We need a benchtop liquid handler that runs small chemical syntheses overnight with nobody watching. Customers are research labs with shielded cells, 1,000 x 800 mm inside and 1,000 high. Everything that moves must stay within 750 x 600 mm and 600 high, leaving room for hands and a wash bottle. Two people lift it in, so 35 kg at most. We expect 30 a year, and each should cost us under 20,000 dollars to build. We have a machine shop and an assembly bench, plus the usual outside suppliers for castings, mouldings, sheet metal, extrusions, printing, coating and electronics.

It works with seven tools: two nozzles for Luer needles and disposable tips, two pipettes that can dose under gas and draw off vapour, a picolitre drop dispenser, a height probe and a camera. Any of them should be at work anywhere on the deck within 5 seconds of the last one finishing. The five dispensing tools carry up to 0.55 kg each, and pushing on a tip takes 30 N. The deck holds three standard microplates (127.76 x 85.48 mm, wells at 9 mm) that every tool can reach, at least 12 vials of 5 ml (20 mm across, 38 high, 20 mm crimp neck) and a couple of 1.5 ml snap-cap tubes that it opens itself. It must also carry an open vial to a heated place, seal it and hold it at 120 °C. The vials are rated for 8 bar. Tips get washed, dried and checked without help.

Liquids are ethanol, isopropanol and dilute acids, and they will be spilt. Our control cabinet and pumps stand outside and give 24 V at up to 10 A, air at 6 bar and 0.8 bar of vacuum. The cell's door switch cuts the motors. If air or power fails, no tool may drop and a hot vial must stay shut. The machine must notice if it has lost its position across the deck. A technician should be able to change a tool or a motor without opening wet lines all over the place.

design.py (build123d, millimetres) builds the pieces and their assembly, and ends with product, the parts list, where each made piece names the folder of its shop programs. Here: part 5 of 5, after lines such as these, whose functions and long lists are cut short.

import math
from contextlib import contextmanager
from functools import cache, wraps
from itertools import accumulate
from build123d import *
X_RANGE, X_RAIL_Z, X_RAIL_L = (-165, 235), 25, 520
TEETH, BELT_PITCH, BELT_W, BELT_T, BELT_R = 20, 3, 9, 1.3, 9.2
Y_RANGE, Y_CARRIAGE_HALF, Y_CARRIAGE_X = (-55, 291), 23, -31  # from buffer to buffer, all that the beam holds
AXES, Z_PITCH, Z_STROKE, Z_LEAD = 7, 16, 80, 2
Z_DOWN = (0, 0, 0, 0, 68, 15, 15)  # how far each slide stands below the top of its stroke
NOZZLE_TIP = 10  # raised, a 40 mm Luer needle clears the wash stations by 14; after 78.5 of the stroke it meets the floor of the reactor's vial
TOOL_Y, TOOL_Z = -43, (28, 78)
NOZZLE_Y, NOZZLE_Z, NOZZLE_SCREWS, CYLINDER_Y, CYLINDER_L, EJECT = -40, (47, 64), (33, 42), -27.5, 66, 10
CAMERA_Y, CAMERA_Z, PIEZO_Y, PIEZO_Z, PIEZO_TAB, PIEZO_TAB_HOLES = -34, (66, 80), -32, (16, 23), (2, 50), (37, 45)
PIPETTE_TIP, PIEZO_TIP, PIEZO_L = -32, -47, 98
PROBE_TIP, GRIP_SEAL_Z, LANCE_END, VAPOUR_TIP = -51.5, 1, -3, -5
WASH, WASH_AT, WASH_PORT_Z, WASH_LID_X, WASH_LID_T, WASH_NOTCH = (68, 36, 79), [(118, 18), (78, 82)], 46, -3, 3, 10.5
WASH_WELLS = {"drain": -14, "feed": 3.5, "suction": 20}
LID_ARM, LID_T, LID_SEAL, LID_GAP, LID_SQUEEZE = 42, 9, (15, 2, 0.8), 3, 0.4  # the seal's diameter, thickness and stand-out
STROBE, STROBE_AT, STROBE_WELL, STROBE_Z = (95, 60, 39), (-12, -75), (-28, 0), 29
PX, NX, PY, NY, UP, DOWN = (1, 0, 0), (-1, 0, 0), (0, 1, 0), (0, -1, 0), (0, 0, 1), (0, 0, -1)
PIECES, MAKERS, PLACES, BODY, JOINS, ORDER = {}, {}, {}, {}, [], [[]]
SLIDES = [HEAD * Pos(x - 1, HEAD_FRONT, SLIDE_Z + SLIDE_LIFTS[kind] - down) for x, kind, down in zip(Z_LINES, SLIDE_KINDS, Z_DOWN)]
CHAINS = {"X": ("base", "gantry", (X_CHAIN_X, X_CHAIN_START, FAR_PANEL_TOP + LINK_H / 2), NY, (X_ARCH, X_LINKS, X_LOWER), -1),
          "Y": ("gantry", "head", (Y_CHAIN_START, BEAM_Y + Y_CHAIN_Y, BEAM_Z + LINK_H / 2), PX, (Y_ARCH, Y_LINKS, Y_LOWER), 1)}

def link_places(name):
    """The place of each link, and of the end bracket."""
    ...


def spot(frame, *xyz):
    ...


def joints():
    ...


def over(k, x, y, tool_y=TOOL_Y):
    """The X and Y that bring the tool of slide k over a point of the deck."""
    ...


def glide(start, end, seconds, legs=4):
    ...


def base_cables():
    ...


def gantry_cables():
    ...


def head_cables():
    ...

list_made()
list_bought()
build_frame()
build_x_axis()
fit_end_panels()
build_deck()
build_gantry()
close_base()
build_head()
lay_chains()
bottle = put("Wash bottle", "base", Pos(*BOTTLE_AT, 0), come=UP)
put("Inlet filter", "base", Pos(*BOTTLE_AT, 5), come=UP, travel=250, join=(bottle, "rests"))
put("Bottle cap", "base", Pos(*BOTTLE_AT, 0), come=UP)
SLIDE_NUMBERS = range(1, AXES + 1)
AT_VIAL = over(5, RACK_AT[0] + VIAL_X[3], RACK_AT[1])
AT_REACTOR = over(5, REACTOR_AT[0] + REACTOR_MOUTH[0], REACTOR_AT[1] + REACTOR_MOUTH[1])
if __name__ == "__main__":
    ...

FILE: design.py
    AT_STROBE = over(7, STROBE_AT[0] + STROBE_WELL[0], STROBE_AT[1], PIEZO_Y)
    product = {
        "name": "Benchtop synthesis liquid handler",
        "yearly": 30,
        "pieces": PIECES,
        "bodies": {body: [c for c in BODY if BODY[c] == body] for body in dict.fromkeys(BODY.values())},
        "joins": JOINS,
        "joints": joints(),
        "loops": [{"between": [f"{name} link {shape[1]}", last], "at": list(link_places(name)[-1].position), "axis": list(Vector(run).cross(Vector(UP)))} for name, (_, last, _, run, shape, _) in CHAINS.items()],
        "stops": [{"joint": "X", "at": end, "between": [f"{word} carriage-1", f"X buffer-{2 * k + n}"]} for k, end in enumerate(X_RANGE) for n, word in ((1, "Far"), (2, "Near"))]
        + [{"joint": "Y", "at": end, "between": ["Y carriage-1", f"Y buffer-{2 - k}"]} for k, end in enumerate(Y_RANGE)]
        + [{"joint": f"Z{k}", "at": Z_DOWN[k - 1] - drop, "between": pair} for k in SLIDE_NUMBERS
           for drop, pair in ((0, [f"Z nut-{k}", f"Z stator-{k}"]), (Z_STROKE, [f"Nut arm-{k}", "Bearing bar-1"]))]
        + [{"joint": "Lid clamp", "at": 0, "between": ["Lid piston-1", "Lid cylinder-1"]}, {"joint": "Lid clamp", "at": LID_GAP + LID_SQUEEZE, "between": ["Lid seal-1", "Vial-1"]}],
        # A pulley of 20 teeth at 3 mm pitch draws 60 mm of belt a turn; a lead screw moves its nut 2 mm a turn.
        "couples": [{"follows": "X drive", "drive": "X", "ratio": -360 / (TEETH * BELT_PITCH), "between": ["X pulley-1", "Belt clamp-1"], "belt": "X belt-1"},
                    {"follows": "Y drive", "drive": "Y", "ratio": -360 / (TEETH * BELT_PITCH), "between": ["Y pulley-1", "Belt clamp-3"], "belt": "Y belt-1"},
                    {"follows": "X idler near", "drive": "X drive", "between": ["Idler-1", "X pulley-1"], "belt": "X belt-1"},
                    {"follows": "X idler far", "drive": "X drive", "between": ["Idler-2", "X pulley-2"], "belt": "X belt-2"},
                    {"follows": "Y idler", "drive": "Y drive", "between": ["Idler-3", "Y pulley-1"], "belt": "Y belt-1"}]
        + [{"follows": f"Z{k} screw", "drive": f"Z{k}", "ratio": -360 / Z_LEAD, "between": [f"Z lead screw-{k}", f"Z nut-{k}"], "unit": True} for k in SLIDE_NUMBERS],
        # Peak is the motor's holding torque, for X a tenth less, and rated two thirds to three quarters of peak: X 1.26 and Y 0.55 N m on a pitch radius of 9.55; Z 0.04 N m on a 2 mm lead at 42 % efficiency.
        # At 500 mm/s X makes 17 V and Y 14 V of back-EMF, and 24 V still drives their rated force through the windings.
        # An ejector gives 47 N at 6 bar, less 3.5 to 7 N of spring; the lid's cylinder 225 N, less friction.
        "drives": [{"joint": "X", "by": ["X stator-1", "X rotor-1"], "rated": 85, "peak": 120, "speed": 500},
                   {"joint": "Y", "by": ["Y stator-1", "Y rotor-1"], "rated": 43, "peak": 57, "speed": 500}]
        + [{"joint": f"Z{k}", "by": [f"Z stator-{k}", f"Z lead screw-{k}"], "rated": 35, "peak": 52, "speed": 50} for k in SLIDE_NUMBERS]
        + [{"joint": f"Eject {k}", "by": [f"Ejector cylinder-{k}", f"Ejector piston-{k}"], "rated": 40, "peak": 43, "speed": 100} for k in (1, 2)]
        + [{"joint": "Lid clamp", "by": ["Lid cylinder-1", "Lid piston-1"], "rated": 200, "peak": 225, "speed": 50},
           {"joint": "Lid swing", "by": ["Lid piston-1", "Lid rod-1"], "rated": 0.5, "peak": 0.6, "speed": 300}],
        "tools": [{"on": f"{name}-{n}", "at": spot(SLIDES[k], 0, y, z), "payload_kg": 0.55}
                  for name, n, k, y, z in (("Nozzle", 1, 1, NOZZLE_Y, NOZZLE_TIP), ("Nozzle", 2, 2, NOZZLE_Y, NOZZLE_TIP),
                                           ("Pipette lance", 1, 3, TOOL_Y, LANCE_END), ("Pipette lance", 2, 4, TOOL_Y, LANCE_END), ("Piezo tip", 1, 6, PIEZO_Y, PIEZO_TIP))],
        # Rails, all from the control box through the power socket. Its stop button and door switch cut the motor rail; logic and vacuum stay on.
        #   24 V motor, 10 A: X, Y and Z drivers, heater.  24 V logic, fused at 1 A: switches, probe, light barrier, and on each board a converter to 5 V, 0.5 A.
        # X motor, 2.8 A a phase, and Y motor, 1.5 A: TMC5160 drivers A1 and A2 of the base board, leads of 5 and 4 mm, the second in the X chain. The first has no sheath for 30 mm at the motor, so that it passes the hatch.
        # Z motors, 0.6 A each: drivers A1 to A7 of the head board, 2.5 mm leads. Each has its own enable and is off at rest, so the hood holds about 3 W on average.
        # Ejectors and reactor lid: 6 bar from two 3/2 valves and a 5/2 valve in the control box, whose pressure switch stops the heater if the air fails.
        # The 5/2 valve has two coils and no return spring, and stays where it is in a power cut. So does the gripper's vacuum valve, behind a check valve and a 1 l tank.
        # Lid switches, open and shut: inputs of the base board, 2 mm leads. No tool enters the reactor unless the lid is open, and no sealed run heats unless it is shut.
        # Head board: both rails, the motor rail fused at 3.15 A, and the RS-485 bus by the 6 mm trunk in both chains, wired pin to pin.
        # No axis has a brake: the lead screws, at 9 degrees of lead against 12 of friction, should hold, but grease or vibration can use up that margin.
        # X and Y home switches, X read head (5 V): inputs of the base board, 2.5 mm leads.  Z home switches, Y read head, height probe: inputs of the head board.
        # The open collectors of switches, probe and light barrier pull down the processors' own 5 V pull-ups.
        # Heater, 2.1 A: Q1 of the base board, in series with its cut-out.  Pt1000, light barrier: inputs of the base board.
        # Both cameras (USB, 5 V), the piezo tip (70 V pulses) and the strobe LED: leads straight from the bus socket.
        # The control box's piezo controller times the LED's flash (0.5 A for 2 microseconds) from its own pulse.
        "cables": base_cables() + gantry_cables() + head_cables(),
        "order": ORDER[0],
        "show": [*glide((0, 0), AT_VIAL, 0.2, legs=1),
                 {"move": {"Z5": -6}, "seconds": 0.2},
                 {"move": {f"Z{k}": Z_DOWN[k - 1] for k in (5, 6, 7)}, "seconds": 1.6},
                 *glide(AT_VIAL, AT_REACTOR, 0.8),
                 {"move": {"Z5": 8}, "seconds": 1.2},
                 {"move": {"Z5": 68}, "seconds": 1.2},
                 {"move": {"Lid swing": 90}, "seconds": 0.3},
                 {"move": {"Lid clamp": LID_GAP + LID_SQUEEZE}, "seconds": 0.1},
                 *glide(AT_REACTOR, AT_STROBE, 0.8),
                 {"move": {"Z1": -30, "Z2": -55, "Z3": -55, "Z4": -40, "Z6": -25, "Z7": -45}, "seconds": 1.6},
                 {"move": {"Eject 1": EJECT, "Eject 2": EJECT}, "seconds": 0.2},
                 {"move": {"Eject 1": 0, "Eject 2": 0, "Z1": 0, "Z2": 0, "Z3": 0, "Z4": 0, "Z6": Z_DOWN[5], "Z7": Z_DOWN[6]}, "seconds": 1.6},
                 {"move": {"Lid clamp": 0}, "seconds": 0.1},
                 {"move": {"Lid swing": 0}, "seconds": 0.3},
                 *glide(AT_STROBE, (0, 0), 0.3, legs=1)],
        "spec": {"grams": 30000, "volts": 24, "watts": 240, "hot": {"Cartridge heater-1": 150},
                 "loads": [{"on": f"Nozzle-{k}", "newtons": 30, "way": list(UP), "at": spot(SLIDES[k], 0, NOZZLE_Y, NOZZLE_TIP)} for k in (1, 2)],  # seating a tip
                 "flows": [{"of": "water", "bar": 0.5, "in": spot(station, WASH_WELLS["feed"], WASH[1] / 2 - 2, WASH_PORT_Z), "out": spot(station, WASH_WELLS["feed"], 0, WASH[2] - 11), "bore": 2} for station in (PLACES["Wash station-1"], PLACES["Wash station-2"])]},
    }
